Physiotherapy wards and home-care services need a motorised splint that bends a patient's knee and hip together after joint surgery. It is a knee continuous passive motion device with an active mode, in which the patient pushes or pulls against the machine and it responds. It lies on the bed, takes a left or a right leg, and must fit a small adult as well as a tall one without tools. It runs for hours a day and is wiped down with disinfectant between patients.

The patient must be able to stop it at once. If the mains fails, the leg must stay where it is until staff lower it. The treatment settings come on a chip card.

This is a premium product: reliability counts for more than price. We are a small maker of rehabilitation equipment. Our volume cannot pay back large mould tools, and two fitters build each machine at a bench.

| Target or limit | Value |
|---|---|
| Yearly volume | 400 |
| Knee motion, for every leg length | −10° to 120° |
| Thigh length | 320 to 480 mm |
| Knee axis to sole | 400 to 560 mm |
| Knee speed available | at least 180°/min |
| Leg carried | 20 kg |
| Push or pull at the sole | 294 N |
| Error of the knee angle shown | 3° at most |
| Width on the bed | 420 mm at most |
| Length of the base | 1,150 mm at most |
| Mass | 20 kg at most |
| Gaps that close between cradle and base | 25 mm or more, for fingers |
| Mains | 100 to 240 V, IEC 60320 C14 inlet |
| Bed straps | 50 mm webbing |
| Chip card | ISO 7810 ID-1 |

The designer's answer:

**What the leg asks of the machine**

Two loads act together: 20 kg of leg, and 294 N at the sole. The largest leg has a 480 mm thigh and measures 560 mm from knee to sole. If it presses along the line from sole to hip with the knee at 90°, the lever at the knee is 0.48 × 0.56 / 0.738 = 0.364 m, so the knee sees 107 N·m.

**One motor, kept off the leg**

A motor at the knee would need a 107 N·m reducer beside the leg, inside 420 mm of width, and the cradle would have to lift it. A push-rod actuator under the leg fails on length. The longest thigh needs about 695 mm of stroke, so the rod would be over 1,390 mm long when extended, and the base may be 1,150 mm.

I therefore put a screw in a fixed beam and let a carriage run along it. The aluminium beam is 812 mm long, 48 wide and 56 high. Between its bearing blocks lie 776 mm. The carriage with its two acetal shoes takes 75 and the buffers 3, which leaves 698 mm of stroke.

**A hip joint that cannot stand at the hip**

Pivots level with the patient's hip would need a post on each side of the thigh, and the inner one would stand between the legs. So the pivots go low, 23 mm above the bed, at the end of the base.

Two bent arms rise from them, each with a sleeve. Sleeve, lower leg, thigh rail and an S-shaped link form a four-bar that carries the knee round the patient's own hip. By layout it stays within 13 mm of a true circle, an estimate still to be tested on legs. With the lower leg's strut pinned to the carriage, one motor fixes every angle.

The price is that the rails' angle is not the patient's. At a true 120° the rails stand at about 111° with the shortest thigh and 127° with the longest. The controller works out the true angle from the motor's encoder and a knee sensor.

**Screw, strut and arms**

A 24 V, 60 W gear motor gives 0.9 N·m at 600 rpm. It drives a Tr14 × 3 screw through a 1:1 toothed belt. At 36% overall efficiency that is 2π × 0.9 × 0.36 / 0.003 = about 680 N, at 30 mm/s. I estimate the need at up to 440 N, with the leg straight. A current limit holds the peak to 770 N.

The screw's root is about 10.5 mm, so it buckles at π² × 210,000 × 597 / 776² = 2,050 N. Its helix angle, about 4.4°, locks without a brake while the nut's friction exceeds 0.074; greased bronze on steel has about 0.1. Two 6000 bearings take thrust at the foot end, and a 608 floats at the hip end.

The strut is 6 mm stainless plate. With the knee fully bent, 770 N acts 111 mm below its weld to the bow: 85 N·m over 645 mm³ is 132 MPa, against about 205 MPa yield. The bow, a U of Ø18 × 3 tube whose two legs climb to the lower-leg rails, is weaker. With the longest thigh fully bent, its legs leave the rails 306 mm above the pin, and the peak would give 385 × 306 / 459 = 257 MPa there. The 220 to 340 N that the leg itself asks at full bend gives about 100 MPa at most. Past 30° of bend the controller therefore limits the drive to 450 N, more than the leg asks anywhere, and the bow then sees 225 × 306 / 459 = 150 MPa at most. Just before 30° the full peak gives 385 × 207 / 459 = 174 MPa.

I size each arm for 400 N, half the screw's peak rounded up. An Ø16 × 2 tube then sees 80 MPa at its bend. The pivots overhang the rear pan by 136 mm, so each Ø25 × 2 extension tube sees 400 × 136 / 770 = 71 MPa.

**Fitting each leg by hand**

Two spring plungers drop into rows of 11 holes in the arms, 10 mm apart, each worth about 18 mm of thigh. At the lower leg, two pointed thumb screws drop into notches every 10 mm. Toothed discs hold the foot's tilt in 6° steps, and pins end its travel with the toes 11° down from square. With 30° more, the foot's clamping lever would pass only about 10 mm over the beam when the longest leg is fully bent. At 40 mm above the ankle, 294 N asks 11.8 N·m of the two pairs. A lever clamps the foot's rotation.

All foot load passes through one 75 kg load cell, rated 736 N, which tells the controller how hard the patient works.

**Processes for 400 a year**

The base is two folded pans of 1.5 mm steel, welded to sawn tubes and powder coated. The tubes pass through both walls of the hip pan and are welded to each. Rod bails leave 51 mm between their legs for the bed straps.

The leg frame is stainless tube and laser-cut plate, polished so that no paint can chip under disinfectant. The large cover measures 356 × 324 mm. An injection tool of that size would not pay back, so both covers are vacuum-formed ABS, which asks for draft and generous corners. The large one meets the beam at its flanks, 1 mm off; a slot 32 mm wide over the beam's top would leave only 13 mm on each side of the 6 mm strut. Only small parts are moulded: the knee caps, strap clips, flaps, sensor cover and handset. The trays are bent in one direction only, so they come hot from flat sheet.

Screw set, motor, belt, bearings, metal bushes, supply, inlet, sensors, plungers and discs are bought.

**Stopping, and the leads**

The handset's normally closed stop key holds a relay in the motor's supply; pressing it, or a broken core, drops the relay. End switches and the knee sensor's second output block the drive without the processor. A pin in a notch stops the knee at −12°. After a power failure, a 4 mm key turns the screw through a hole in the front.

Leads from the hip end run inside the side tubes. A coiled lead rises to the knee, and the load cell's lead hangs slack to allow for the longest shin.

**Building and opening it**

The welded base comes first. The screw, carriage and blocks are built on the bench, the beam slides over them, and the unit is screwed in from below. Motor, supply, board and leads follow, then arms, lower leg, large cover, thigh rails, trays, foot unit and handset. For service the large cover lifts off with the carriage at the hip end.

**Check against the brief**

- Knee motion: met on the layout at every thigh setting; to be tested on legs.
- Thigh length: 310 to 490 mm by layout; to be tested with the knee motion.
- Knee to sole: met, 384 to 584 mm.
- Speed: met. The slowest stretch is the last 30° with the longest thigh, 238 mm of travel, which gives 227°/min on average and about 210 at the end.
- 20 kg with a 294 N push: drive force met on the estimate; to be tested. The bow would not stand the drive's full peak at full bend, and relies on the controller's limit there. Before release that limit must work without the processor, or the bow become Ø22 × 3, which would see 156 MPa. The pull, which hangs on the hook-and-loop instep strap, is also to be tested.
- Angle shown: to be tested; I expect about 1°.
- Width: met, 380 mm over the end plate.
- Base length: met, 1,011 mm.
- Mass: estimated at 17 kg; to be weighed.
- Finger gaps: met on the layout. The drums pass just over 25 mm above the hip cover, and rigid lips narrow the beam's slot to 7.4 mm. With the longest leg fully bent and the foot tilted to its stop, the ankle stands 216.6 mm above the bed, the clamping lever hangs 129.3 mm below it and the beam's lips reach 61.3 mm: 216.6 − 129.3 − 61.3 = 26 mm. At the height of the beam's top the cover's hollow is 58 mm wide, which leaves (58 − 6) / 2 = 26 mm on each side of the strut. With the leg straight, the strut leaves the beam 117 mm from the foot end and the cover's edge lies at 88 mm, so 29 mm stay free ahead.
- Mains and card: met. The card slot is 55 mm wide.
- Bed straps: 50 mm webbing passes the bails, but its edges curl up at their rounded corners, as only 56 − 2 × 7.5 = 41 mm is straight. To lie flat it needs legs 65 mm apart on centres.
- Either leg: met; trays and foot plate are symmetrical.
- Stop and mains failure: provided for by relay and screw; stopping distance and hold are to be tested.
- Wipe-down: missed. The ankle grips, and the shoulder screws that join sleeves and lower leg, are blackened steel, which rusts; they must become stainless. The instep strap is uncoated fabric with hook and loop, which wiping does not clean, so each patient needs a fresh one. The sole pad's foam is not yet specified; it must be closed-cell.
- Life: not shown. The buyer must name the hours; weld fatigue in bow and strut and wear of the nut must then be worked out.
- Volume: suited to 400 a year. Cost: not costed.

Changing the thigh length takes both hands, which also carry the cradle, so a slip with the pins out can drop it with a leg inside. Safe adjustment is therefore missed: before release, something other than those hands must carry it while the pins are out. It has to hold a 20 kg leg at each of the 11 settings and still let the sleeves slide; its kind, place and force are yet to be worked out. The model still lacks this support.

Two more weaknesses remain. Lowering a leg by key can take 695 / 3 = 232 turns; the buyer has yet to say whether that is quick enough, or the screw needs a faster hand drive. Drawing leads through the tubes remains hand work.

design.py (build123d, millimetres) builds the pieces and their assembly, and ends with product, the parts list, where each made piece names the folder of its shop programs. Its other words: bodies: what moves as one, the first standing still; joins: how the copies of a body hold; joints: a tree, each at 0 in the pose drawn; after: joints that move first; holds_by: the pair that keeps a setting, or hand, or load; stops: copies that meet at the end of a range; loops: pins that close a linkage; couples: gears, screws, belts and cables; cables: drawn only; order: each copy with the way it comes from, and how far; show: about six seconds of the product at work; comes_out: pulls right out; bends: pressed aside as the other moves; in_place: wound, tied or threaded where it sits; carries: the load of its use; yearly: how many are made in a year; spec: the ratings, loads, sizes and flows of such a product; drives: what moves each axis; tools: tool points with their payload; unit: two parts of one bought reducer or screw. Part 1 of 4:

FILE: design.py
"""Motorised knee and hip splint for passive and active therapy. x runs across the base, y from the foot end to the hip."""

import functools
import math

from build123d import *


# ---- Base frame
FOOT_H, PAN_T = 3, 1.5
FLOOR = FOOT_H + PAN_T
TUBE_X, TUBE_Z, TUBE_D, TUBE_WALL = 170, 23, 32, 1.5
TUBE_FROM, TUBE_TO = 12, 858  # through both walls of the hip pan, and welded to each
END_T, END_R, END_TOP, NOTCH_W, NOTCH_H = 10, 20, 52, 11, 38
BAIL_YS, BAIL_SPAN, BAIL_D, BAIL_OUT, BAIL_LEG, BAIL_R = (390, 734), 56, 5, 24, 13, 7.5
LEAD_HOLE_YS, LEAD_HOLE_D = (60, 826), 12
# The foot pan's front wall carries the beam's end and the motor out to the feet, and keeps fingers from the belt
GUARD_Y, GUARD_W, GUARD_TOP, KEY_HOLE = END_T + 1, 300, 42, 7
EXT_X, EXT_D, EXT_WALL, EXT_FROM, FORK_W, FORK_L, HIP_BORE, EXT_CAP = 130, 25, 2, 792, 16.4, 36, 6.1, 30
PAN_X, PAN_FROM, PAN_TO, PAN_SIDE_TOP, PAN_RELIEF = TUBE_X - TUBE_D / 2, 14, 330, 30, 8
HIP_PAN_FROM, HIP_PAN_TO, HIP_PAN_TOP, HIP_PAN_X, HIP_PAN_NOTCH = 796, 856, 41, 160, (20, 15)
FEET = [(x, y) for x in (138, -138) for y in (32, 305)] + [(138, 826), (-138, 826)]
SADDLE_AT, SADDLE_PEG = 36, 6  # a foot under each hip pivot
VENTS = [(x, y) for x in range(-125, -70, 10) for y in (45, 85)] + [(x, 250) for x in range(80, 125, 10)]

# ---- Covers
COVER_RIM = TUBE_Z + TUBE_D / 2 + 0.1
COVER_T, COVER_HALF, COVER_SPRING, COVER_FROM, COVER_TO, COVER_TOP = 2.8, 178, 36, 10.5, 334, 72
# y, height of the crown, fullness of the arch
COVER_ROWS = [(4, 50, 2.6), (12, 54, 2.6), (22, 57.3, 2.7), (33, 59.2, 2.7), (48, 62.5, 2.8), (72, 67.5, 3), (102, 70.5, 3.3), (130, 71.8, 3.9),
              (155, COVER_TOP, 4.9), (180, COVER_TOP, 5.7), *((y, COVER_TOP, 6) for y in range(205, 360, 25))]
# The cover meets the beam at its flanks, in a hollow that stays 25 clear of the strut, also with the longest thigh at full stretch
TROUGH_Y, TROUGH_FLOOR, TROUGH_HALF, TROUGH_OUT, BEAM_GAP = 117, 48, 27, 34, 1
HIP_COVER_T, HIP_COVER_FROM, HIP_COVER_TO, HIP_COVER_TOP, HIP_COVER_HALF = 2.2, 790, 862, 44.8, 177
HUMP_H, HUMP_BACK, HUMP_HALF, SKIRT_DRAFT, SKIRT_R = 18, 18, 86, 8, 4.5
POST_D, POST_HOLE = 12, (2.8, 14)
POSTS = [(x, y) for x in (44, -44) for y in (170, 312)]
HIP_POSTS = [(108, 836), (-108, 836)]
# Posts near the rim, with ends mitred to the cover: length and mitre, and each one's place and the way in which its end falls
FRONT_POST, FRONT_POSTS = (53.9, 13.5), [(136, 90, -22), (-136, 90, 202)]
SIDE_POST, SIDE_POSTS = (60.7, 10), [(136, 202, 0), (-136, 282, 180)]
RIM_POSTS = [(x, y) for x, y, _ in FRONT_POSTS + SIDE_POSTS]

# ---- Beam and drive
BEAM_FROM, BEAM_TO, BEAM_W, BEAM_H, BEAM_WALL, BEAM_FLOOR, BEAM_R, BEAM_SLOT = 42, 854, 48, 56, 2.5, 3, 14, 12
BEAM_MITRE = 20  # its front end leans back under the cover's nose
LIP_FROM, LIP_TO, LIP_GAP, LIP_T, LIP_GRIP = 90, 836, 7.4, 0.8, 3.5
SCREW_Z, SCREW_D, SCREW_LEAD, SCREW_TIP = 29, 14, 3, 16
BLOCK_W, BLOCK_Z, BLOCK_BOLT_X = 40, FLOOR + BEAM_FLOOR, 15
THRUST_L, THRUST_SEAT, THRUST_BORE, TAIL_L, TAIL_SEAT, TAIL_BORE = 20, (25.99, 8), 21, 16, (22.01, 9), 17  # bearings 6000 and 608
THRUST_Y, TAIL_Y = BEAM_FROM + THRUST_L, BEAM_TO - TAIL_L
BLOCK_BOLTS = [(s * BLOCK_BOLT_X, y) for s in (1, -1) for y in (THRUST_Y - THRUST_L / 2, TAIL_Y + TAIL_L / 2)]
SWITCH_PITCH, SWITCH_T, BUFFER_H = 9.5, 6.4, 1.5
SWITCH_TAP, SWITCH_DRILL = (2, 4.3), (1.6, 5)  # the switches' screw holes, drilled short since they lie over the bearings' seats
SWITCH_TRIP, SWITCH_FULL = 9.1, 8.3  # 20 x 10 microswitch: its lever's tip above its holes, as it trips and when fully pressed
SWITCH_BACK = (SWITCH_TRIP + SWITCH_FULL) / 2 - BUFFER_H  # a shoe trips its switch first, and then lands on the buffers
TAG_COM, TAG_NO, TAG_NC = -8, 0.8, 8  # the switches' tags: common, normally open and normally closed
CARRIAGE_W, CARRIAGE_H, CARRIAGE_BELOW, CARRIAGE_L, CARRIAGE_PIN_AT = 30, 45, 18.5, 45, 9
STRUT_PIN_D, STRUT_PIN_L, STRUT_PIN_THREAD = 8, 22, 6
SHOE_L, SHOE_WEB, SHOE_SLOT, NUT_D, NUT_FLANGE, NUT_PITCH = 15, 3, 7, 20, 36, 20.5
SHOE_PLAY, SHOE_FLOOR_PLAY = 0.4, 0.15  # the beam's inside is good to 0.3 either way, EN 12020-2
NUT_BOLTS = [(a * NUT_PITCH / 2, b * NUT_PITCH / 2) for a in (1, -1) for b in (1, -1)]
MOTOR_X, MOTOR_Y, MOTOR_D, MOTOR_L, MOTOR_PITCH, MOTOR_SHAFT_L = 76.5, 47, 42, 128, 22.6, 29
MOTOR_BOLTS = [(a * MOTOR_PITCH / 2, b * MOTOR_PITCH / 2) for a in (1, -1) for b in (1, -1)]
MOUNT_W, MOUNT_H, MOUNT_T, MOUNT_BOLT_X, MOUNT_PILOT = 56, 45, 10, 22, 22.1
BELT_W, BELT_PITCH, TEETH = 9, 3, 24  # HTD 3M
WIRE_CLIP, WIRE_CLIP_T, WIRE_CLIP_X, WIRE_CLIP_Y = (16, 15, 6), 1, 14, 33.5  # they hold the leads down where they cross in front of the beam
SUPPLY_AT, SUPPLY_BOLTS = (-100, 182), [(a * 38.5, b * 52.5) for a in (1, -1) for b in (1, -1)]
BOARD_AT, BOARD_W, BOARD_L, BOARD_Z, BOARD_T = (102, 264), 88, 104, 11, 1.6
BOARD_BOLTS = [(a * (BOARD_W / 2 - 5), b * (BOARD_L / 2 - 5)) for a in (1, -1) for b in (1, -1)]
BOARD_PLUGS = {"supply": (22, -45), "motor": (-22, -45), "encoder": (-38, -20), "switches": (-38, 6), "sensors": (38, -20), "handset": (38, 6)}
INLET_AT, INLET_CUT = (-92, 33), (47.5, 27.5)  # IEC 60320 C14
EARTH_AT, SOCKET_Z, SENSOR_SOCKET_X, HANDSET_SOCKET_X = (-62, 275), 20, 104, -80

# ---- Linkage: pivots as (y, z), and the angles at which it stands
HIP, KNEE, BOW_FOOT = (992, TUBE_Z), (735, 308), (283, 136)
# The strut turns forward in the beam's slot. A pin so far ahead keeps the foot unit above the beam with the longest leg fully bent
STRUT_PIN, STRUT_KNUCKLE, STRUT_EYE, KNUCKLE_R = (200, 49), (259, 70), 9, 11
THIGH_ANGLE, SHIN_ANGLE, FOOT_ANGLE, ARM_ANGLE = 26, 6, -7, 18
ARM_RISE, SLEEVE_DRUM_D = 65, 25
# Sleeve, lower leg, thigh rail and S-link are a four-bar that keeps the knee within 13 of a circle about the patient's hip.
# The thigh rail does not point at that hip throughout, so the controller works the knee's angle out from the rails' and the thigh length.
# The lower leg's frame ties the two sleeves together; nothing crosses between them over the beam.
LUG, DRUM_AT, STUB_AT = (-117, -31), 190, 219
THIGH = Pos(0, *KNEE) * Rot(-THIGH_ANGLE, 0, 0)
SHIN = Pos(0, *KNEE) * Rot(SHIN_ANGLE, 0, 0)
ARM = Pos(0, HIP[0], HIP[1] + ARM_RISE) * Rot(-ARM_ANGLE, 0, 0)
PLATE_T, STRUT_T, STRUT_W = 5, 6, 26

# ---- Lower leg: lengths run from the knee toward the foot
SHIN_X, RAIL_D, RAIL_WALL, RAIL_FROM, RAIL_TO, RAIL_CLAMP_AT = 144, 22, 1.8, 28, 309, 279
INNER_D, INNER_WALL, INNER_L, INNER_PAST, ANKLE_AT = 18, 2, 296, 13, 470
SHIN_STEPS, TICK_W, TICK_DEPTH, KNOB_BITE = range(-140, 61, 10), 2, 0.8, 0.5  # the scale's ticks are the notches for the knobs' points
TICKS = [ANKLE_AT - RAIL_CLAMP_AT + step for step in SHIN_STEPS]
DOG_D, DOG_L, DOG_BITE, STOP_SCREW_L = 4, 3, 1, 12  # a screw's dog runs in a groove of each inner rail
BOSS_D, BOSS_H, BOSS_SPIGOT, KNOB_STUD = 12, 9, (9, 1.5), 20
BOW_D, BOW_WALL, BOW_R, BOW_TOP_R, BOW_KINK, BOW_END = 18, 3, 80, 40, 305, 240
LUG_EYE, LUG_SEAM, LUG_BEND = 11, 80, 94  # the knee plate runs on under the rail, and drops below the first clip
KNEE_R, KNEE_PLATE_R, FINGER_W, CAP_H, SENSOR_CAP_H, CAP_WALL, CAP_BOLT_R = 27, 23, 28, 18.8, 39.8, 2.4, 15
CAP_NOTCH, CAP_SEAT, SHIN_CAP_TURN, THIGH_CAP_TURN, STANDOFF_L, SENSOR_FLANGE = 69, 5.3, 210, -32, 15, 2
CAP_SEAM, CAP_STEP = 13, 0.4
# A pin in each thigh plate runs in a notch of the shin plate, whose end stops the knee at -12 degrees at every thigh length
STOP_D, STOP_L, STOP_R, STOP_TURN, KNEE_STOPS = 6, 10, 18, 87, (-12, 128)
SHIN_FACE = SHIN_X + PLATE_T / 2
THIGH_PLATE_X = SHIN_X - PLATE_T - 1.1
COLLAR_L, COLLAR_D = 17, 31
LEAD_D, TIES_AT, BOW_TIE_AT, TIE_TURN = 3.5, (176, 307), 50, -50

# ---- Thigh: lengths run from the knee toward the hip
THIGH_X, THIGH_WALL, THIGH_TO = 129, 1.5, STUB_AT + 20
LINK_X, LINK_W, LINK_T, LINK_EYE = 157, 20, 8, SLEEVE_DRUM_D / 2
STUB_D, STUB_SPIGOT, STUB_BUSH_D, STUB_FLANGE, STUB_FLOAT = 12, 10, 16, 3, 0.2

# ---- Hip arms and sleeves: lengths run from the arm's bend toward the knee
ARM_D, ARM_WALL, ARM_L, ARM_R, ARM_BELOW = 16, 2, 252, 24, 9
SLEEVE_D, SLEEVE_WALL, SLEEVE_FROM, SLEEVE_TO = 20, 1.8, 155, 345
BLADE_T, BLADE_KINK, FINGER_L = 8, 14, 14
THIGH_STEPS = range(-90, 11, 10)  # thighs of 310 to 490, 18 a step
PLUNGER_D, PLUNGER_PITCH, PLUNGER_PIN, PLUNGER_THREAD, PLUNGER_HEX, PLUNGER_KNOB = 12, 1.5, 6, 20, (14, 7), (25, 24)
POINTER_AT, POINTER_D, POINTER_L = 228, 4, 18  # a pin in each arm shows the length, and ends the travel

# ---- Straps and trays
SHIN_CLIPS, THIGH_CLIP = (118, 234), 175
CLIP_L, CLIP_WALL, CLIP_TOP, CLIP_LOW, CHEEK_T, FLAP_PIN = 45, 4, 15.5, -19, 4, (-7, 23.5)
FLAP_L, FLAP_W, FLAP_T, FLAP_HUB, FLAP_BORE, FLAP_DROOP = 38, 36, 3, 5, 4.2, 2
# The cam's teeth, in degrees outward from straight down, stand on a spiral that rises at 10 degrees: the strap's pull draws it tighter
CAM_TEETH, CAM_R, CAM_RISE, CAM_TOOTH = range(-30, 25, 18), 6.9, 0.022, 0.8
CLIP_STUD = (5, 4)  # welded on the rail, it keeps the clip from turning
STRAP_W, STRAP_T, STRAP_SLOPE, STRAP_BEND, TAIL_TO, TAB_R, TAIL_SWING = 26, 2, 35, -13, (43, -101), 15, 36
TRAY_T, LEDGE_X, LEDGE_W, RIVET_X = 4, 108, 24, 98
CALF_TRAY, CALF_DEPTH, THIGH_TRAY, THIGH_DEPTH = (98, 272), 58, (92, 232), 46
# The trays' floors are scalloped behind the knee (half width, depth), and stay 25 apart at the end of the stroke
CALF_SCALLOP, THIGH_SCALLOP = (70, 55), (86, 50)
RIB_OUT, RIB_LOW, RIB_APART = (LEDGE_X - 4, -26), (72, -41), 22

# ---- Foot unit: y toward the knee and z toward the toes, from the ankle axis
STIRRUP_X, STIRRUP_Y, STIRRUP_T, STIRRUP_W, STIRRUP_R = 125, -96, 6, 45, 20
DRUM_D, DRUM_W, GRIP_H, HUB_D, WASHER_T = 42, 30, 8, 30, 1
LOCK_D, LOCK_T, LOCK_BOLT = 32, 4.5, 11  # toothed discs
# A pin in each arm of the stirrup runs in a recess of its drum, and ends the tilt while the lever still passes 25 over the beam
TILT_STOPS, TILT_PIN, TILT_R, TILT_DEPTH = (-108, 24), (3, 10), 17.6, 3.5
CELL_FROM, CELL_TO, CELL_W, CELL_T = -77, 18, 30, 18
CELL_BOLTS, TOWER_BOLTS = [(-67, 7.5), (-67, -7.5)], [(9, 0), (-9, 0)]
TURN_Z, TOWER_T, TOWER_W, PILOT_D = 40, 6, 54, 14
KEY_WASHER_D, KEY_WASHER_T, PILOT_FLATS, PILOT_KEY = 25, 8, 11, 5
AMPLIFIER, AMPLIFIER_X, CELL_PLUG_D, CELL_PLUG_L = (34, 22, 12), 55, 10, 32
BOX_HALF, BOX_H, BOX_D, BOX_WALL, TURRET_HALF, TURRET_TOP, BOX_BOLT_X = 100, 47, 35, 2.5, 32, 87, 88
TURRET_STEP, TURRET_OPEN = 31, 15  # above this height the turret stands back from the foot block
FOOT_PLATE_Y, FOOT_PLATE_T, FOOT_HALF, FOOT_TOP, HEEL_Z, HEEL_R, HEEL_TO, HEEL_HALF = -70, 3, 63, 157, -56, 25, -5, 50
FOOT_BLOCK = (40, 52, 18.5)
FOOT_BOLTS, FOOT_BLOCK_SCREW = [(x, z) for x in (13, -13) for z in (-9, 27)], (0, 27)
SOLE_T, SOLE_TOP, SOLE_LOW, PAD_T, KNOB_Z = 5, 203, -24, 8, 122
INSTEP_Z, INSTEP_W, INSTEP_T, INSTEP_SLOT_X, INSTEP_TOP = 84, 38, 1.5, 54.5, 30

# ---- Handset: y toward the screen's end, z toward the face
HAND_L, HAND_HEAD, HAND_GRIP, HAND_FRONT, HAND_BACK, HAND_WALL = 200, 72, 52, 14, 22, 2.2
HAND_BOLTS, HAND_SEAT = [(28.5, 36), (-28.5, 36), (16, -88), (-16, -88)], 4.2
SCREEN_Y, SCREEN, HAND_BOARD_Z, CARD_W = 63, (44, 54), 4.4, 55  # card slot: ISO 7810 ID-1
RING_Y, RING_IN, RING_OUT, MENU_KEY, RUN_KEY = -4, 9, 18, (10, 21), (10, -33)
KEYPAD_Y, KEYPAD, CORD_D = -8, (46, 76), 4.5
FACE_RIM, FACE_SUNK, HOOD_W, HOOD_OUT, HOOD_H = 6, 0.4, 60, 5, 6
CORD_CLAMP_Y, CORD_CLAMP_Z, CORD_CLAMP_T, CORD_CLAMP_PITCH, CORD_SQUEEZE = -82, 2, 2.5, 14, 1
HAND = Pos(-420, 620, HAND_BACK) * Rot(0, 0, 150)  # laid down on the bed, on the side of the hand that works it

PITCH = {2: 0.4, 3: 0.5, 4: 0.7, 5: 0.8, 6: 1, 8: 1.25, 10: 1.5}
UP = (Align.CENTER, Align.CENTER, Align.MIN)
DOWN = (Align.CENTER, Align.CENTER, Align.MAX)
ANKLE = (SHIN * Pos(0, -ANKLE_AT, 0)).position
FOOT = Pos(ANKLE) * Rot(FOOT_ANGLE, 0, 0)
TOWER_Y = STIRRUP_Y - CELL_T
SOLE_Y = FOOT_PLATE_Y + FOOT_PLATE_T


# ---------------------------------------------------------------- helpers

def point(frame, x, y, z):
    return tuple((frame * Pos(x, y, z)).position)


def polar(radius, angle):
    return radius * math.cos(math.radians(angle)), radius * math.sin(math.radians(angle))


def rounded_path(points, radii):
    """A wire through the points, with these radii at the corners between."""
    points, edges = [Vector(*p) for p in points], []
    last = points[0]
    for before, corner, after, radius in zip(points, points[1:], points[2:], radii):
        a, b = (before - corner).normalized(), (after - corner).normalized()
        half = math.radians(a.get_angle(b)) / 2
        start, end = corner + a * (radius / math.tan(half)), corner + b * (radius / math.tan(half))
        middle = corner + (a + b).normalized() * (radius / math.sin(half) - radius)
        edges += [Edge.make_line(last, start), Edge.make_three_point_arc(start, middle, end)]
        last = end
    return Wire([*edges, Edge.make_line(last, points[-1])])


def band(points, radii, thickness):
    """The section of a bent strip: a face of this thickness along a middle line."""
    points = [Vector(*p) for p in points]
    lefts = [Vector(a.Y - b.Y, b.X - a.X).normalized() for a, b in zip(points, points[1:])]
    mitres = [lefts[0], *((a + b) / (1 + a.dot(b)) for a, b in zip(lefts, lefts[1:])), lefts[-1]]
    turns = [math.copysign(1, a.cross(b).Z) for a, b in zip(lefts, lefts[1:])]
    sides = [[p + m * off for p, m in zip(points, mitres)] for off in (thickness / 2, -thickness / 2)]
    rims = [rounded_path(side, [r - t * off for r, t in zip(radii, turns)]) for side, off in zip(sides, (thickness / 2, -thickness / 2))]
    return Face(Wire([*rims[0].edges(), *rims[1].edges(), *(Edge.make_line(sides[0][k], sides[1][k]) for k in (0, -1))]))


def both_sides(half):
    """The points of a right half, followed by their mirror images."""
    return [*half, *((-p[0], *p[1:]) for p in reversed(half))]


def shape(points):
    """A flat face through the points, looking up."""
    points = [Vector(*p) for p in points]
    area = sum(a.cross(b).Z for a, b in zip(points, points[1:] + points[:1]))
    return Face(Wire.make_polygon(points if area > 0 else points[::-1]))


def tapped(size, depth):
    """A blind tapped hole at each location, drilled three pitches deeper."""
    Hole(size / 2, depth)
    Hole((size - PITCH[size]) / 2, depth + 3 * PITCH[size])


def turned(*profile):
    """A round piece about z from its half section, as (radius, z)."""
    with BuildPart() as piece:
        revolve(Plane.XZ * shape(profile), Axis.Z)
    return piece.part


def ring(outer, inner, height, start=0):
    return turned((inner / 2, start), (outer / 2, start), (outer / 2, start + height), (inner / 2, start + height))


def bent(points, radii, diameter, wall=0):
    """Rod or tube bent along a path."""
    path = rounded_path(points, radii)
    with BuildPart() as piece:
        with BuildSketch(Plane(path @ 0, z_dir=path % 0)):
            Circle(diameter / 2)
            if wall:
                Circle(diameter / 2 - wall, mode=Mode.SUBTRACT)
        sweep(path=path)
    return piece.part


def lever(a, radius_a, b, radius_b):
    """Two eyes and the web between their tangents."""
    a, b = Vector(*a), Vector(*b)
    way = math.degrees(math.atan2((b - a).Y, (b - a).X))
    spread = math.degrees(math.acos((radius_a - radius_b) / (b - a).length))
    rim = lambda centre, radius, angle: centre + Vector(*polar(radius, way + angle))
    return Face(Wire([Edge.make_line(rim(a, radius_a, -spread), rim(b, radius_b, -spread)),
                      Edge.make_three_point_arc(*(rim(b, radius_b, k) for k in (-spread, 0, spread))),
                      Edge.make_line(rim(b, radius_b, spread), rim(a, radius_a, spread)),
                      Edge.make_three_point_arc(*(rim(a, radius_a, k) for k in (spread, 180, -spread)))]))


# ---------------------------------------------------------------- base frame

def make_side_tube():
    with BuildPart() as tube:
        with BuildSketch(Plane.XZ.offset(-TUBE_FROM)):
            Circle(TUBE_D / 2)
            Circle(TUBE_D / 2 - TUBE_WALL, mode=Mode.SUBTRACT)
        extrude(amount=TUBE_FROM - TUBE_TO)
        with Locations(Plane.YZ.offset(-TUBE_D / 2)):
            with Locations([(y + k * BAIL_SPAN / 2, 0) for y in BAIL_YS for k in (1, -1)]):
                Hole(BAIL_D / 2 + 0.1, 5)
            with Locations([(y, 0) for y in LEAD_HOLE_YS]):
                Hole(LEAD_HOLE_D / 2, 5)
    return tube.part


BAIL_PATH = [(BAIL_LEG, -BAIL_SPAN / 2, 0), (0, -BAIL_SPAN / 2, 0), (0, BAIL_SPAN / 2, 0), (BAIL_LEG, BAIL_SPAN / 2, 0)]


def make_belt_bail():
    return bent(BAIL_PATH, [BAIL_R] * 2, BAIL_D)


def make_extension_tube():
    """Its origin is the hip pivot, in a fork at its end."""
    with BuildPart() as tube:
        with BuildSketch(Plane.XZ.offset(-EXT_D / 2)):
            Circle(EXT_D / 2)
            Circle(EXT_D / 2 - EXT_WALL, mode=Mode.SUBTRACT)
        extrude(amount=HIP[0] - EXT_FROM + EXT_D / 2)
        with BuildSketch():
            with Locations((0, EXT_D / 2)):
                SlotOverall(2 * FORK_L, FORK_W, rotation=90)
        extrude(amount=EXT_D, both=True, mode=Mode.SUBTRACT)
        with Locations(Plane.YZ):
            Hole(HIP_BORE / 2, EXT_D)
        with Locations((0, -SADDLE_AT, -EXT_D / 2)):
            Hole(SADDLE_PEG / 2, 2 * EXT_WALL)
    return tube.part


def make_end_plate():
    with BuildPart() as plate:
        with BuildSketch():
            with BuildLine():
                top, low = (TUBE_X + 2.2, TUBE_Z + math.sqrt(END_R ** 2 - 2.2 ** 2)), (TUBE_X, TUBE_Z - END_R)
                ThreePointArc(low, (TUBE_X + END_R, TUBE_Z), top)
                ThreePointArc(top, (0, END_TOP), (-top[0], top[1]))
                ThreePointArc((-top[0], top[1]), (-TUBE_X - END_R, TUBE_Z), (-low[0], low[1]))
                Line((-low[0], low[1]), low)
            make_face()
            RectangleRounded(NOTCH_W, 2 * (NOTCH_H + FOOT_H), 4, mode=Mode.SUBTRACT)
            with Locations((TUBE_X, TUBE_Z), (-TUBE_X, TUBE_Z)):
                Circle(3.3, mode=Mode.SUBTRACT)
        extrude(amount=END_T)
    return plate.part


def cover_arch(crown, fullness, inset=0.0):
    """Points across the large cover, this far inside its outer face."""
    rise, points = crown - COVER_SPRING, []
    for part in (0, 0.3, 0.55, 0.72, 0.84, 0.92, 0.965, 0.99, 1):
        height = math.sqrt(1 - part ** fullness)
        normal = Vector(fullness * part ** (fullness - 1) / COVER_HALF, 2 * height / rise).normalized()
        points.append((part * COVER_HALF - inset * normal.X, COVER_SPRING + rise * height - inset * normal.Y))
    return points


def pan_corner(y, way):
    """The bend from a pan's floor up to a wall whose outside is at y."""
    mid = y - way * PAN_T / 2
    return band([(mid - way * 6, FLOOR - PAN_T / 2), (mid, FLOOR - PAN_T / 2), (mid, 8)], [1.5 * PAN_T], PAN_T)


def make_foot_pan():
    side, mid, gap = PAN_X - PAN_T / 2, FLOOR - PAN_T / 2, BEAM_W / 2 + 0.5
    wall_x = PAN_X - 4
    arch = cover_arch(*COVER_ROWS[-1][1:], COVER_T + 1)
    with BuildPart() as pan:
        extrude(Plane.XZ.offset(-PAN_FROM) * band(both_sides([(side, PAN_SIDE_TOP), (side, mid)]), [1.5 * PAN_T] * 2, PAN_T),
                PAN_TO - PAN_RELIEF - PAN_FROM, dir=(0, 1, 0))
        with Locations((0, PAN_TO - PAN_RELIEF, FOOT_H)):
            Box(2 * wall_x, 4, PAN_T, align=UP)
        # The rear wall follows the cover, on each side of the beam.
        for s in (1, -1):
            extrude(Plane.YZ.offset(s * gap) * pan_corner(PAN_TO, 1), wall_x - gap, dir=(s, 0, 0))
            wall = [(gap, 7), (wall_x, 7), (wall_x, TUBE_Z + 8), (TUBE_X - 6, COVER_RIM + 1), (arch[6][0], COVER_RIM + 1),
                    *arch[6:0:-1], (TROUGH_OUT + 5, arch[0][1]), (TROUGH_OUT + 1, COVER_TOP - 10),
                    (TROUGH_OUT - 2, TROUGH_FLOOR - COVER_T - 1), (gap, TROUGH_FLOOR - COVER_T - 1)]
            extrude(Plane.XZ.offset(-PAN_TO) * shape([(s * x, z) for x, z in wall]), PAN_T, dir=(0, -1, 0))
        extrude(Plane.YZ * pan_corner(GUARD_Y, -1), GUARD_W / 2, both=True)
        with BuildSketch(Plane.XZ.offset(-GUARD_Y)):
            with Locations((0, 7)):
                Rectangle(GUARD_W, GUARD_TOP - 7, align=(Align.CENTER, Align.MIN))
            with Locations((0, SCREW_Z)):
                Circle(KEY_HOLE / 2, mode=Mode.SUBTRACT)
        extrude(amount=-PAN_T)
        with BuildSketch(Plane.XZ.offset(-PAN_TO)):
            with Locations(INLET_AT):
                Rectangle(*INLET_CUT)
        extrude(amount=PAN_T, mode=Mode.SUBTRACT)
        with BuildSketch(Plane.YZ):
            with Locations((LEAD_HOLE_YS[0], PAN_SIDE_TOP)):
                SlotOverall(34, 18, rotation=90)
        extrude(amount=PAN_X, both=True, mode=Mode.SUBTRACT)
        with BuildSketch():
            for spots, diameter in ((BLOCK_BOLTS[::2], 5.5), (POSTS + RIM_POSTS, 4), ([EARTH_AT], 4),
                                    ([(SUPPLY_AT[0] + x, SUPPLY_AT[1] + y) for x, y in SUPPLY_BOLTS], 3.4),
                                    ([(BOARD_AT[0] + x, BOARD_AT[1] + y) for x, y in BOARD_BOLTS], 4.2)):
                with Locations(spots):
                    Circle(diameter / 2)
            # Slots set the belt's tension.
            with Locations([(MOTOR_X + s * MOUNT_BOLT_X, MOTOR_Y - MOUNT_T / 2) for s in (1, -1)]):
                SlotOverall(9.5, 5.5)
            with Locations([(x, y + 25 * (x < 0)) for x, y in VENTS]):
                SlotOverall(32, 2.5, rotation=90)
        extrude(amount=FLOOR + 1, mode=Mode.SUBTRACT)
    return pan.part


def make_hip_pan():
    mid, gap = FLOOR - PAN_T / 2, BEAM_W / 2 + 0.5
    front, rear = HIP_PAN_FROM + PAN_T / 2, HIP_PAN_TO - PAN_T / 2
    with BuildPart() as pan:
        extrude(Plane.YZ * band([(front, HIP_PAN_TOP), (front, mid), (rear, mid), (rear, HIP_PAN_TOP)], [1.5 * PAN_T] * 2, PAN_T), HIP_PAN_X, both=True)
        with BuildSketch(Plane.XZ.offset(-HIP_PAN_FROM)):
            with Locations((TUBE_X, TUBE_Z), (-TUBE_X, TUBE_Z)):
                Circle(TUBE_D / 2 + 0.1)
            with Locations((EXT_X, TUBE_Z), (-EXT_X, TUBE_Z)):
                Circle(EXT_D / 2 + 0.1)
        extrude(amount=HIP_PAN_FROM - HIP_PAN_TO, mode=Mode.SUBTRACT)
        # The beam's notch runs on into the floor, with round corners
        with BuildSketch():
            with Locations((0, HIP_PAN_FROM)):
                RectangleRounded(2 * gap, 2 * HIP_PAN_NOTCH[0], HIP_PAN_NOTCH[1])
        extrude(amount=HIP_PAN_TOP + 1, mode=Mode.SUBTRACT)
        for x, y in ((SENSOR_SOCKET_X, HIP_PAN_FROM), (HANDSET_SOCKET_X, HIP_PAN_TO)):
            with Locations(Plane((x, y, SOCKET_Z), z_dir=(0, 1, 0))):
                Hole(6.1, 3)
        for spots, diameter in ((BLOCK_BOLTS[1::2], 5.5), (HIP_POSTS, 4)):
            with Locations(spots):
                Hole(diameter / 2, FLOOR + 1)
    return pan.part


# ---------------------------------------------------------------- covers

def trough(inset):
    """The hollow round the beam's top, with a round front end."""
    low, out = TROUGH_FLOOR - inset, TROUGH_OUT + 0.8 * inset
    half = rounded_path([(0, low), (TROUGH_HALF + 0.8 * inset, low), (out - 3, COVER_TOP - 0.6 - inset), (out + 8, COVER_TOP + 1 - inset)], [4 + inset, 10 - inset])
    top = [half @ 1, Vector(out + 8, 90), Vector(0, 90), half @ 0]
    section = Plane.XZ.offset(-TROUGH_Y) * Face(Wire([*half.edges(), *(Edge.make_line(a, b) for a, b in zip(top, top[1:]))]))
    with BuildPart() as hollow:
        revolve(section, Axis((0, TROUGH_Y, 0), (0, 0, -1)), 180)
        extrude([section, section.mirror(Plane.YZ)], COVER_TO, dir=(0, 1, 0))
    return hollow.part


def cover_rib(y, crown, fullness, inset):
    half = cover_arch(crown, fullness, inset)
    points = [Vector(x, y, z) for x, z in both_sides(half[:0:-1])]
    points.insert(len(half) - 1, Vector(0, y, half[0][1]))
    run = [0]
    for a, b in zip(points, points[1:]):
        run.append(run[-1] + abs(b.X - a.X) / (COVER_HALF - inset) + 0.02)
    return Edge.make_spline(points, parameters=run)


@functools.cache
def cover_body(inset):
    """The large cover as a solid: its outside, or with its wall as inset, the room under it."""
    ribs = [cover_rib(*row, inset) for row in COVER_ROWS]
    return Solid.make_loft([Wire([rib, Edge.make_line(rib @ 1, rib @ 0)]) for rib in ribs]) - trough(inset)


def make_foot_cover():
    with BuildPart() as cover:
        add(cover_body(0))
        with Locations((0, COVER_FROM, COVER_RIM)):
            Box(400, COVER_TO - COVER_FROM, 50, align=(Align.CENTER, Align.MIN, Align.MIN), mode=Mode.INTERSECT)
        add(cover_body(COVER_T), mode=Mode.SUBTRACT)
        # The beam's way through the hollow
        extrude(Plane.XZ.offset(TROUGH_OUT + 8 - TROUGH_Y) * Pos(0, SCREW_Z) * beam_section(-BEAM_GAP, 0), COVER_TO, dir=(0, 1, 0), mode=Mode.SUBTRACT)
    return cover.part


@functools.cache
def hip_cover_body(inset):
    """The small cover as a solid: flat at its ends, with a hump round the beam."""
    sections, lean, low = [], math.tan(math.radians(SKIRT_DRAFT)), COVER_RIM - 8
    for x in range(-180, 181, 12):
        swell = math.cos(math.pi / 2 * min(abs(x) / HUMP_HALF, 1)) ** 2
        slope = HUMP_H * math.pi / 2 / HUMP_HALF * math.sin(math.pi * min(abs(x) / HUMP_HALF, 1))
        top = HIP_COVER_TOP + HUMP_H * swell - inset * math.hypot(1, slope)
        front, rear = HIP_COVER_FROM + inset, HIP_COVER_TO + HUMP_BACK * swell - inset * math.hypot(1, slope)
        corners = [(x, front - 8 * lean, low), (x, front + (top - COVER_RIM) * lean, top), (x, rear - (top - COVER_RIM) * lean, top), (x, rear + 8 * lean, low)]
        sections.append(Wire([*rounded_path(corners, [SKIRT_R - inset] * 2).edges(), Edge.make_line(corners[-1], corners[0])]))
    return Solid.make_loft(sections)


HIP_SLOT = (BEAM_W + 2, BEAM_TO + 3.5, 4)  # width, rear end and corner radius of the beam's way


def make_hip_cover():
    with BuildPart() as cover:
        add(hip_cover_body(0))
        with Locations((0, HIP_COVER_TO, COVER_RIM)):
            Box(2 * HIP_COVER_HALF, 200, 50, align=UP, mode=Mode.INTERSECT)
        add(hip_cover_body(HIP_COVER_T), mode=Mode.SUBTRACT)
        with BuildSketch():
            with Locations((0, HIP_SLOT[1] - 50)):
                RectangleRounded(HIP_SLOT[0], 100, HIP_SLOT[2])
        extrude(amount=COVER_TOP, mode=Mode.SUBTRACT)
    return cover.part


POST_L = COVER_TOP - COVER_T - FLOOR - 0.1
HIP_POST_L = HIP_COVER_TOP - HIP_COVER_T - FLOOR - 0.1


def post(length):
    with BuildPart() as piece:
        Cylinder(POST_D / 2, length, align=UP)
        chamfer(piece.edges().filter_by(GeomType.CIRCLE), 0.5)
        Hole(POST_HOLE[0] / 2, POST_HOLE[1])
    return piece.part


def make_cover_post():
    return post(POST_L)


def make_short_post():
    return post(HIP_POST_L)


def mitred_post(length, mitre):
    """Its end falls toward +x."""
    with BuildPart() as piece:
        Cylinder(POST_D / 2, length + POST_D, align=UP)
        split(bisect_by=Plane(Pos(0, 0, length) * Rot(0, mitre, 0)), keep=Keep.BOTTOM)
        Hole(POST_HOLE[0] / 2, POST_HOLE[1])
    return piece.part


def make_front_post():
    return mitred_post(*FRONT_POST)


def make_side_post():
    return mitred_post(*SIDE_POST)


# ---------------------------------------------------------------- beam and drive

def beam_section(inset, floor):
    """The beam's outline, or one inside it, about the screw's axis."""
    low = FLOOR - SCREW_Z
    with BuildSketch() as section:
        with Locations((0, low + floor)):
            Rectangle(BEAM_W - 2 * inset, BEAM_H - inset - floor, align=(Align.CENTER, Align.MIN))
        fillet(section.vertices().group_by(Axis.Y)[-1], BEAM_R - inset)
        fillet(section.vertices().group_by(Axis.Y)[0], 1 if inset else 2)
    return section.sketch


BEAM_TOP = FLOOR + BEAM_H


def beam_profile():
    with BuildSketch() as profile:
        add(beam_section(0, 0))
        add(beam_section(BEAM_WALL, BEAM_FLOOR), mode=Mode.SUBTRACT)
        with Locations((0, BEAM_TOP - SCREW_Z)):
            Rectangle(BEAM_SLOT, 10, mode=Mode.SUBTRACT)
    return profile.sketch


def make_beam():
    with BuildPart() as beam:
        with BuildSketch(Plane.XZ.offset(-BEAM_FROM)):
            add(beam_profile())
        extrude(amount=BEAM_FROM - BEAM_TO)
        split(bisect_by=Plane((0, BEAM_FROM, FLOOR - SCREW_Z), z_dir=(0, *polar(1, -BEAM_MITRE))))
        with Locations([(x, y, FLOOR - SCREW_Z) for x, y in BLOCK_BOLTS]):
            Hole(2.75, BEAM_FLOOR + 1)
        # The strut's pin is screwed in through this hole
        with Locations(Plane.YZ * Pos(STRUT_PIN[0], STRUT_PIN[1] - SCREW_Z, BEAM_W / 2)):
            Hole(5, BEAM_W / 4)
    return beam.part


LIP_NOSE = (LIP_GAP - BEAM_SLOT) / 2
LIP_PROFILE = [(LIP_NOSE, LIP_T), (LIP_GRIP, LIP_T), (LIP_GRIP, 0), (0, 0), (0, -BEAM_WALL), (LIP_GRIP, -BEAM_WALL),
               (LIP_GRIP, -BEAM_WALL - LIP_T), (-1, -BEAM_WALL - LIP_T), (-1, -0.8), (LIP_NOSE, -0.4)]


def make_slot_lip():
    """A rigid profile that narrows the slot against fingers; its origin is the slot's edge."""
    with BuildPart() as lip:
        extrude(Plane.XZ * shape(LIP_PROFILE), (LIP_TO - LIP_FROM) / 2, both=True)
    return lip.part


BLOCK_LOW, BLOCK_TOP = BLOCK_Z - SCREW_Z, BLOCK_Z + BLOCK_W - SCREW_Z


def bearing_block(length, seats, bore):
    """Its face toward the carriage lies on z = 0; an end switch sits on its top."""
    with BuildPart() as block:
        with Locations((0, BLOCK_LOW, 0)):
            Box(BLOCK_W, BLOCK_W, length, align=(Align.CENTER, Align.MIN, Align.MAX))
        Hole(bore / 2, length)
        for z, diameter, depth in seats:
            with Locations((0, 0, z)):
                Hole(diameter / 2, depth)
        with Locations([Plane((s * BLOCK_BOLT_X, BLOCK_LOW, -length / 2), z_dir=(0, -1, 0)) for s in (1, -1)]):
            tapped(5, 9)
        with Locations([Plane((s * SWITCH_PITCH / 2, BLOCK_TOP, -SWITCH_BACK), z_dir=(0, 1, 0)) for s in (1, -1)]):
            for diameter, depth in (SWITCH_TAP, SWITCH_DRILL):
                Hole(diameter / 2, depth)
    return block.part


def make_thrust_block():
    return bearing_block(THRUST_L, [(0, *THRUST_SEAT), (-THRUST_L, *THRUST_SEAT)], THRUST_BORE)


def make_tail_block():
    return bearing_block(TAIL_L, [(0, *TAIL_SEAT)], TAIL_BORE)


CARRIAGE_PIN_UP, STRUT_SLOT = STRUT_PIN[1] - SCREW_Z, STRUT_T + 0.3


def make_carriage():
    with BuildPart() as carriage:
        with BuildSketch():
            with Locations((0, -CARRIAGE_BELOW)):
                Rectangle(CARRIAGE_W, CARRIAGE_H, align=(Align.CENTER, Align.MIN))
            Circle(NUT_D / 2 + 0.05, mode=Mode.SUBTRACT)
            Rectangle(STRUT_SLOT, CARRIAGE_H, align=(Align.CENTER, Align.MIN), mode=Mode.SUBTRACT)
        extrude(amount=CARRIAGE_L)
        with Locations([(x, y, z) for x, y in NUT_BOLTS for z in (0, CARRIAGE_L)]):
            tapped(4, 10.5)
        with Locations(Plane((-CARRIAGE_W / 2, CARRIAGE_PIN_UP, CARRIAGE_PIN_AT), z_dir=(-1, 0, 0))):
            CounterSinkHole(STRUT_PIN_D / 2 + 0.01, STRUT_PIN_D / 2 + 0.5, STRUT_PIN_L, 90)
            Hole(STRUT_PIN_THREAD / 2, CARRIAGE_W)
    return carriage.part


SHOE_TOP, SHOE_POCKET = BEAM_TOP - SCREW_Z - BEAM_WALL - LIP_T - 0.7, NUT_FLANGE + 1.4


def shoe_outline():
    with BuildSketch() as outline:
        add(beam_section(BEAM_WALL + SHOE_PLAY, BEAM_FLOOR + SHOE_FLOOR_PLAY))
        with Locations((0, SHOE_TOP + 5)):
            Rectangle(BEAM_W, 10, mode=Mode.SUBTRACT)
    return outline.sketch


def make_slide_shoe():
    """The strut lies in its slot when the leg is straight."""
    with BuildPart() as shoe:
        with BuildSketch():
            add(shoe_outline())
            Circle(NUT_D / 2 + 0.25, mode=Mode.SUBTRACT)
            Rectangle(SHOE_SLOT, BEAM_H, align=(Align.CENTER, Align.MIN), mode=Mode.SUBTRACT)
            with Locations(NUT_BOLTS):
                Circle(2.15, mode=Mode.SUBTRACT)
        extrude(amount=SHOE_L)
        with Locations((0, 0, SHOE_L)):
            Hole(SHOE_POCKET / 2, SHOE_L - SHOE_WEB)
    return shoe.part


def make_motor_mount():
    with BuildPart() as mount:
        with Locations((0, FLOOR - SCREW_Z, 0)):
            Box(MOUNT_W, MOUNT_H, MOUNT_T, align=(Align.CENTER, Align.MIN, Align.MIN))
        Hole(MOUNT_PILOT / 2)
        with Locations(MOTOR_BOLTS):
            Hole(2.25)
        with Locations([Plane((s * MOUNT_BOLT_X, FLOOR - SCREW_Z, MOUNT_T / 2), z_dir=(0, -1, 0)) for s in (1, -1)]):
            tapped(5, 12)
    return mount.part


def make_control_board():
    with BuildPart() as board:
        with BuildSketch():
            Rectangle(BOARD_W, BOARD_L)
            with Locations(BOARD_BOLTS):
                Circle(1.6, mode=Mode.SUBTRACT)
        extrude(amount=BOARD_T)
    return board.part


# ---------------------------------------------------------------- bow and lower leg

STRUT_WAY = Vector(*BOW_FOOT) - Vector(*STRUT_KNUCKLE)


def make_strut():
    """Its origin is the pin. The instep of its toe stands a little out of the slot"""
    knuckle, top = (Vector(*p) - Vector(*STRUT_PIN) for p in (STRUT_KNUCKLE, BOW_FOOT))
    with BuildPart() as strut:
        with BuildSketch() as outline:
            add(lever((0, 0), STRUT_EYE, knuckle, KNUCKLE_R))
            add(lever(knuckle, KNUCKLE_R, top, STRUT_W / 2))
            fillet(outline.vertices().sort_by_distance(knuckle + (-KNUCKLE_R, KNUCKLE_R))[0], 6)
            with Locations(Pos(top) * Rot(0, 0, math.degrees(math.atan2(STRUT_WAY.Y, STRUT_WAY.X)))):
                Circle(BOW_D / 2 + 0.05, mode=Mode.SUBTRACT)
                with Locations((-2, 0)):
                    Rectangle(STRUT_W, 2 * STRUT_W, align=(Align.MIN, Align.CENTER), mode=Mode.SUBTRACT)
            Circle(5, mode=Mode.SUBTRACT)
        extrude(amount=STRUT_T / 2, both=True)
    return strut.part


BOW_DROP = (RAIL_D + BOW_D) / 2
BOW_PATH = both_sides([point(SHIN, SHIN_X, -BOW_END, -BOW_DROP), point(SHIN, SHIN_X, -BOW_KINK, -BOW_DROP), (SHIN_X, *BOW_FOOT)])
BOW_RADII = [BOW_TOP_R, BOW_R, BOW_R, BOW_TOP_R]


def make_bow():
    return bent(BOW_PATH, BOW_RADII, BOW_D, BOW_WALL)


def make_shin_rail():
    with BuildPart() as rail:
        with BuildSketch(Plane.XZ.offset(RAIL_FROM)):
            Circle(RAIL_D / 2)
            Circle(RAIL_D / 2 - RAIL_WALL, mode=Mode.SUBTRACT)
        extrude(amount=RAIL_TO - RAIL_FROM)
        with Locations(Plane.YZ * Pos(-RAIL_CLAMP_AT, 0)):
            Hole(BOSS_SPIGOT[0] / 2 + 0.05, RAIL_D)
    return rail.part


def make_clamp_boss():
    r, low = BOSS_SPIGOT[0] / 2, -BOSS_SPIGOT[1]
    return turned((3, low), (r, low), (r, 0), (BOSS_D / 2, 0), (BOSS_D / 2, BOSS_H - 0.5), (BOSS_D / 2 - 0.5, BOSS_H), (3, BOSS_H))


RAIL_GROOVE_W, RAIL_GROOVE_DEPTH = DOG_D + 0.2, DOG_BITE + 0.2


def make_inner_rail():
    """Its origin is the ankle axis; the scale of lower-leg lengths lies on +x."""
    with BuildPart() as rail:
        with BuildSketch(Plane.XZ.offset(INNER_PAST)):
            Circle(INNER_D / 2)
            Circle(INNER_D / 2 - INNER_WALL, mode=Mode.SUBTRACT)
        extrude(amount=-INNER_L)
        with Locations(Plane.YZ):
            Hole(4.1, INNER_D)
        with Locations([(INNER_D / 2, y, 0) for y in TICKS]):
            Box(2 * TICK_DEPTH, TICK_W, INNER_D, mode=Mode.SUBTRACT)
        with BuildSketch(Plane.YZ.offset(-INNER_D / 2)):
            with Locations(((TICKS[0] + TICKS[-1]) / 2, 0)):
                SlotCenterToCenter(TICKS[-1] - TICKS[0], RAIL_GROOVE_W)
        extrude(amount=RAIL_GROOVE_DEPTH, mode=Mode.SUBTRACT)
    return rail.part


def cap_bolts(turn):
    return [polar(CAP_BOLT_R, turn + k) for k in (90, -90)]


def knee_disc(way, bore, turn):
    """A disc with two fingers that are welded along the rail."""
    with BuildSketch() as disc:
        Circle(KNEE_PLATE_R)
        with Locations((way * (RAIL_FROM + FINGER_L) / 2, 0)):
            Rectangle(RAIL_FROM + FINGER_L, FINGER_W)
        with Locations((way * (RAIL_FROM + FINGER_L), 0)):
            Rectangle(2 * FINGER_L, RAIL_D + 0.1, mode=Mode.SUBTRACT)
        Circle(bore / 2, mode=Mode.SUBTRACT)
        with Locations(cap_bolts(turn)):
            Circle(1.5, mode=Mode.SUBTRACT)
    return disc.sketch


STOP_AT, LUG_BORE = polar(STOP_R, STOP_TURN), 8.1


def make_shin_plate():
    under, ends = -RAIL_D / 2 - 0.05, [STOP_TURN - knee for knee in KNEE_STOPS]
    with BuildSketch() as notch:
        add(shape([(0, 0), *(polar(3 * KNEE_R, turn) for turn in (ends[0], sum(ends) / 2, ends[1]))]))
        Circle(STOP_R - STOP_D / 2 - 0.2, mode=Mode.SUBTRACT)
        for turn in ends:
            with Locations(polar(STOP_R + STOP_D - 0.2, turn)):
                SlotCenterToCenter(2 * STOP_D, STOP_D + 0.04, rotation=turn)
    with BuildPart() as plate:
        with BuildSketch():
            add(knee_disc(-1, 12, SHIN_CAP_TURN))
            add(notch.sketch, mode=Mode.SUBTRACT)
            add(shape([(-CAP_BOLT_R, under), (-LUG_SEAM, under), (-LUG_BEND, LUG[1] + LUG_EYE), (LUG[0], LUG[1] + LUG_EYE),
                       Vector(*LUG) + Vector(*polar(LUG_EYE, -75)), (-CAP_BOLT_R, -FINGER_W / 2 - 2)]))
            with Locations(LUG):
                Circle(LUG_EYE)
                Circle(LUG_BORE / 2, mode=Mode.SUBTRACT)
        extrude(amount=PLATE_T / 2, both=True)
    return plate.part


def make_thigh_plate():
    with BuildPart() as plate:
        extrude(knee_disc(1, 10, THIGH_CAP_TURN), PLATE_T / 2, both=True)
        with Locations(STOP_AT):
            Hole(STOP_D / 2 - 0.01)
    return plate.part


KNEE_PIN = [(7.5, -2.5), (7.5, 0), (4.98, 0), (4.98, 21.1), (4.5, 21.6)]
KNEE_GROOVE, MAGNET = (8, 12.25, 1.1), (6, 3)
KNEE_BORE = (MAGNET[0] + 0.1, MAGNET[1])


def make_knee_pin():
    with BuildPart() as pin:
        add(turned((0, KNEE_PIN[0][1]), *KNEE_PIN, (0, KNEE_PIN[-1][1])))
        add(ring(12, KNEE_GROOVE[0], KNEE_GROOVE[2], KNEE_GROOVE[1]), mode=Mode.SUBTRACT)
        with Locations((0, 0, KNEE_PIN[-1][1])):
            Hole(KNEE_BORE[0] / 2, KNEE_BORE[1])
    return pin.part


def cap_outside(height):
    with BuildPart() as cap:
        with BuildSketch():
            Circle(KNEE_R)
        extrude(amount=height, taper=1)
        if height == SENSOR_CAP_H:  # a step runs round the long cap
            split(bisect_by=Plane.XY.offset(CAP_SEAM), keep=Keep.BOTTOM)
            with BuildSketch(Plane.XY.offset(CAP_SEAM)):
                Circle(KNEE_R - CAP_STEP - CAP_SEAM * math.tan(math.radians(1)))
            extrude(amount=height - CAP_SEAM, taper=1)
        fillet(cap.edges().group_by(Axis.Z)[-1], 3)
        with BuildSketch(Plane.XY.offset(height)):
            with Locations(cap_bolts(0)):
                Circle(3.2)
        extrude(amount=-1.8, taper=2, mode=Mode.SUBTRACT)
    return cap.part

def cap(height, seat):
    """A cup over a knee plate, notched on +x for the plate's neck."""
    with BuildPart() as cup:
        add(cap_outside(height))
        with BuildSketch():
            Circle(KNEE_R - CAP_WALL)
        extrude(amount=height - CAP_WALL, taper=1, mode=Mode.SUBTRACT)
        with BuildSketch(Plane.XY.offset(seat)):
            with Locations(cap_bolts(0)):
                Circle(3.7)
        extrude(amount=height - 2 - seat, taper=-1)
        with BuildSketch(Plane.XY.offset(seat)):
            with Locations(cap_bolts(0)):
                Circle(1.9)
        extrude(amount=height - seat, taper=0.6, mode=Mode.SUBTRACT)
        notch = [shape([(0, 0), polar(40, -spread), (60, 0), polar(40, spread)]).moved(Pos(0, 0, z)) for spread, z in ((CAP_NOTCH + 1, 0), (CAP_NOTCH, CAP_SEAT + 0.3))]
        with BuildPart(mode=Mode.SUBTRACT):
            loft(notch, ruled=True)
            Cylinder(CAP_BOLT_R + 6, height, mode=Mode.SUBTRACT)
    return cup.part


def make_knee_cap():
    return cap(CAP_H, CAP_SEAT)


SENSOR_SEAT, LEAD_OUT = CAP_SEAT + STANDOFF_L + SENSOR_FLANGE, (Vector(*polar(KNEE_R, 45), 28), LEAD_HOLE_D)


def make_sensor_cap():
    with BuildPart() as cup:
        add(cap(SENSOR_CAP_H, SENSOR_SEAT))
        with Locations(Plane(LEAD_OUT[0], z_dir=(1, 1, 0))):
            Hole(LEAD_OUT[1] / 2, 6)
    return cup.part


def make_shin_collar():
    """A socket that covers the weld between rail and knee plate; it is open below for the lug."""
    with BuildPart() as collar:
        with BuildSketch():
            Circle(COLLAR_D / 2)
            Circle(RAIL_D / 2 + 0.1, mode=Mode.SUBTRACT)
        extrude(amount=COLLAR_L)
        fillet(collar.edges().group_by(Axis.Z)[-1].sort_by(SortBy.RADIUS)[-1], 1.5)
        # Room for the plate's fingers, and for the beads beside them
        for width, height in ((PLATE_T + 0.6, FINGER_W + 0.6), (PLATE_T + 4.6, RAIL_D + 3.6)):
            Box(width, height, 14.5, align=UP, mode=Mode.SUBTRACT)
        Box(RAIL_D + 0.2, COLLAR_D, COLLAR_L, align=(Align.CENTER, Align.MAX, Align.MIN), mode=Mode.SUBTRACT)
        split(bisect_by=Plane.XZ.offset(RAIL_D / 3), keep=Keep.BOTTOM)
    return collar.part


# ---------------------------------------------------------------- thigh

def make_thigh_rail():
    with BuildPart() as rail:
        with BuildSketch(Plane.XZ.offset(-RAIL_FROM)):
            RectangleRounded(RAIL_D, RAIL_D, THIGH_WALL + 0.5)
            RectangleRounded(RAIL_D - 2 * THIGH_WALL, RAIL_D - 2 * THIGH_WALL, 0.5, mode=Mode.SUBTRACT)
        extrude(amount=RAIL_FROM - THIGH_TO)
        with Locations(Plane.YZ * Pos(STUB_AT, 0)):
            Hole(STUB_SPIGOT / 2 + 0.05, RAIL_D)
    return rail.part


def make_thigh_collar():
    """It covers the weld from the inner side, at +x."""
    with BuildPart() as collar:
        with BuildSketch():
            RectangleRounded(COLLAR_D - 2, COLLAR_D, 5)
            with Locations((-5, 0)):
                Rectangle(RAIL_D + 10.2, RAIL_D + 0.2, mode=Mode.SUBTRACT)
            with Locations((-COLLAR_D / 2, 0)):
                Rectangle(19.4, COLLAR_D, mode=Mode.SUBTRACT)
        extrude(amount=COLLAR_L / 2, both=True)
    return collar.part


def journal(x):
    """The half section of an S-link's journal, from its shoulder to its end, on a piece that stands at x."""
    seat, end, r = LINK_X - LINK_T / 2 - STUB_FLANGE - STUB_FLOAT - x, LINK_X + LINK_T / 2 + STUB_FLOAT - x, STUB_D / 2 - 0.04
    return [(r, seat), (r, end - 0.5), (r - 0.5, end)]


STUB = [(STUB_SPIGOT / 2 - 0.5, -RAIL_D / 2), (STUB_SPIGOT / 2, 0.5 - RAIL_D / 2), (STUB_SPIGOT / 2, RAIL_D / 2), (RAIL_D / 2, RAIL_D / 2),
        (RAIL_D / 2, journal(THIGH_X)[0][1]), *journal(THIGH_X)]


def make_stub():
    """Welded through the thigh rail, it carries the S-link's upper eye."""
    with BuildPart() as stub:
        add(turned((0, STUB[0][1]), *STUB, (0, STUB[-1][1])))
        with Locations((0, 0, STUB[-1][1])):
            tapped(6, 12)
    return stub.part


STUB_BUSH = [(LINK_EYE, -STUB_FLANGE), (LINK_EYE, 0), (STUB_BUSH_D / 2 + 0.02, 0), (STUB_BUSH_D / 2 + 0.02, LINK_T - 0.4), (STUB_BUSH_D / 2 - 0.38, LINK_T)]


def make_stub_bush():
    return turned((STUB_D / 2, -STUB_FLANGE), *STUB_BUSH, (STUB_D / 2, LINK_T))


LINK_FOOT = point(THIGH.inverse() * ARM, 0, -DRUM_AT, 0)[1:]
LINK_PATH = [LINK_FOOT, (LINK_FOOT[0] - 6, -76), (STUB_AT - 3, -30), (STUB_AT, 0)]


def make_s_link():
    with BuildPart() as link:
        with BuildSketch():
            add(band(LINK_PATH, [24, 24], LINK_W))
            with Locations(LINK_PATH[0], LINK_PATH[-1]):
                Circle(LINK_EYE)
                Circle(STUB_BUSH_D / 2, mode=Mode.SUBTRACT)
        extrude(amount=LINK_T / 2, both=True)
    return link.part


# ---------------------------------------------------------------- hip arms and sleeves

ARM_WAY = Vector(0, *polar(1, 180 - ARM_ANGLE))
ARM_BEND = Vector(0, 0, ARM_RISE)
ARM_PATH = [(0, 0, -ARM_BELOW), tuple(ARM_BEND), tuple(ARM_BEND + ARM_WAY * ARM_L)]
ARM_HOLES, ARM_POINTER = [ARM_BEND + ARM_WAY * (DRUM_AT + step) for step in THIGH_STEPS], ARM_BEND + ARM_WAY * POINTER_AT
HIP_BUSH_D, INDEX_HOLE, INDEX_SINK = 10, PLUNGER_PIN + 0.2, PLUNGER_PIN + 1.5
SLEEVE_HOLE = PLUNGER_PIN + 2  # the drum's thread guides the pin, so the drum may be welded 1 off this hole


def hip_arm(side):
    """The plunger drops into a row of countersunk holes in its inner wall."""
    with BuildPart() as arm:
        add(bent(ARM_PATH, [ARM_R], ARM_D, ARM_WALL))
        with Locations(Plane.YZ):
            Hole(HIP_BUSH_D / 2, ARM_D)
        with Locations(Plane(ARM_POINTER, z_dir=(1, 0, 0))):
            Hole(POINTER_D / 2 - 0.01, ARM_D)
        with Locations([Plane(spot - (side * ARM_D / 2, 0, 0), z_dir=(-side, 0, 0)) for spot in ARM_HOLES]):
            CounterSinkHole(INDEX_HOLE / 2, INDEX_SINK / 2, 2 * ARM_WALL, 90)
    return arm.part


def make_right_hip_arm():
    return hip_arm(1)


def make_left_hip_arm():
    return hip_arm(-1)


SLEEVE_TICKS, SLEEVE_SLOT = [step - POINTER_AT for step in THIGH_STEPS], POINTER_D + 0.2


def make_sleeve():
    """Its origin is the arm's bend; the pointer's slot and the scale of thigh lengths lie on +x."""
    with BuildPart() as sleeve:
        with BuildSketch(Plane.XZ.offset(SLEEVE_FROM)):
            Circle(SLEEVE_D / 2)
            Circle(SLEEVE_D / 2 - SLEEVE_WALL, mode=Mode.SUBTRACT)
        extrude(amount=SLEEVE_TO - SLEEVE_FROM)
        with BuildSketch(Plane.YZ):
            with Locations(((SLEEVE_TICKS[0] + SLEEVE_TICKS[-1]) / 2, 0)):
                SlotCenterToCenter(SLEEVE_TICKS[-1] - SLEEVE_TICKS[0], SLEEVE_SLOT)
        extrude(amount=SLEEVE_D, mode=Mode.SUBTRACT)
        with Locations([(SLEEVE_D / 2, y, 0) for y in SLEEVE_TICKS]):
            Box(2 * TICK_DEPTH, 1, SLEEVE_D, mode=Mode.SUBTRACT)
        with Locations(Plane.YZ * Pos(-DRUM_AT, 0, -SLEEVE_D / 2)):
            Hole(SLEEVE_HOLE / 2, 2 * SLEEVE_WALL)
    return sleeve.part


PLUNGER_SEAT = -SLEEVE_D / 2 - 0.2 - PLUNGER_THREAD
SLEEVE_DRUM = [(SLEEVE_DRUM_D / 2 - 0.5, PLUNGER_SEAT), (SLEEVE_DRUM_D / 2, PLUNGER_SEAT + 0.5), (SLEEVE_DRUM_D / 2, journal(EXT_X)[0][1]), *journal(EXT_X)]


def make_sleeve_drum():
    """The sleeve is welded through it along x; it carries the S-link's lower eye outside, and the plunger inside."""
    with BuildPart() as drum:
        add(turned((0, PLUNGER_SEAT), *SLEEVE_DRUM, (0, SLEEVE_DRUM[-1][1])))
        with Locations(Plane.YZ):
            Hole(SLEEVE_D / 2 + 0.05, SLEEVE_DRUM_D)
        with Locations((0, 0, PLUNGER_SEAT)):
            Hole(PLUNGER_D / 2, -PLUNGER_SEAT)
        with Locations((0, 0, SLEEVE_DRUM[-1][1])):
            tapped(6, 12)
    return drum.part


BLADE_EYE = point(ARM.inverse() * SHIN, 0, *LUG)[1:]


def make_blade():
    """It carries the lower leg on the sleeve's end, to which its two fingers are welded."""
    with BuildPart() as blade:
        with BuildSketch():
            add(band([(-SLEEVE_TO, 0), (-SLEEVE_TO - BLADE_KINK, 0), BLADE_EYE], [25], 2 * LUG_EYE))
            add(shape([(FINGER_L - SLEEVE_TO, s * FINGER_W / 2) for s in (1, -1)]
                      + [(-SLEEVE_TO - 4, -FINGER_W / 2), (-SLEEVE_TO - BLADE_KINK, -8), (-SLEEVE_TO - BLADE_KINK, FINGER_W / 2)]))
            with Locations((FINGER_L - SLEEVE_TO, 0)):
                Rectangle(2 * FINGER_L, SLEEVE_D + 0.1, mode=Mode.SUBTRACT)
            with Locations(BLADE_EYE):
                Circle(LUG_EYE)
                Circle(6, mode=Mode.SUBTRACT)
        extrude(amount=BLADE_T / 2, both=True)
    return blade.part


# ---------------------------------------------------------------- clips, straps and trays

CLIP_PIN_Z, CLIP_DRAFT, CLIP_PIN_BORE = -RAIL_D / 2 - 2, math.tan(math.radians(0.6)), 3.92
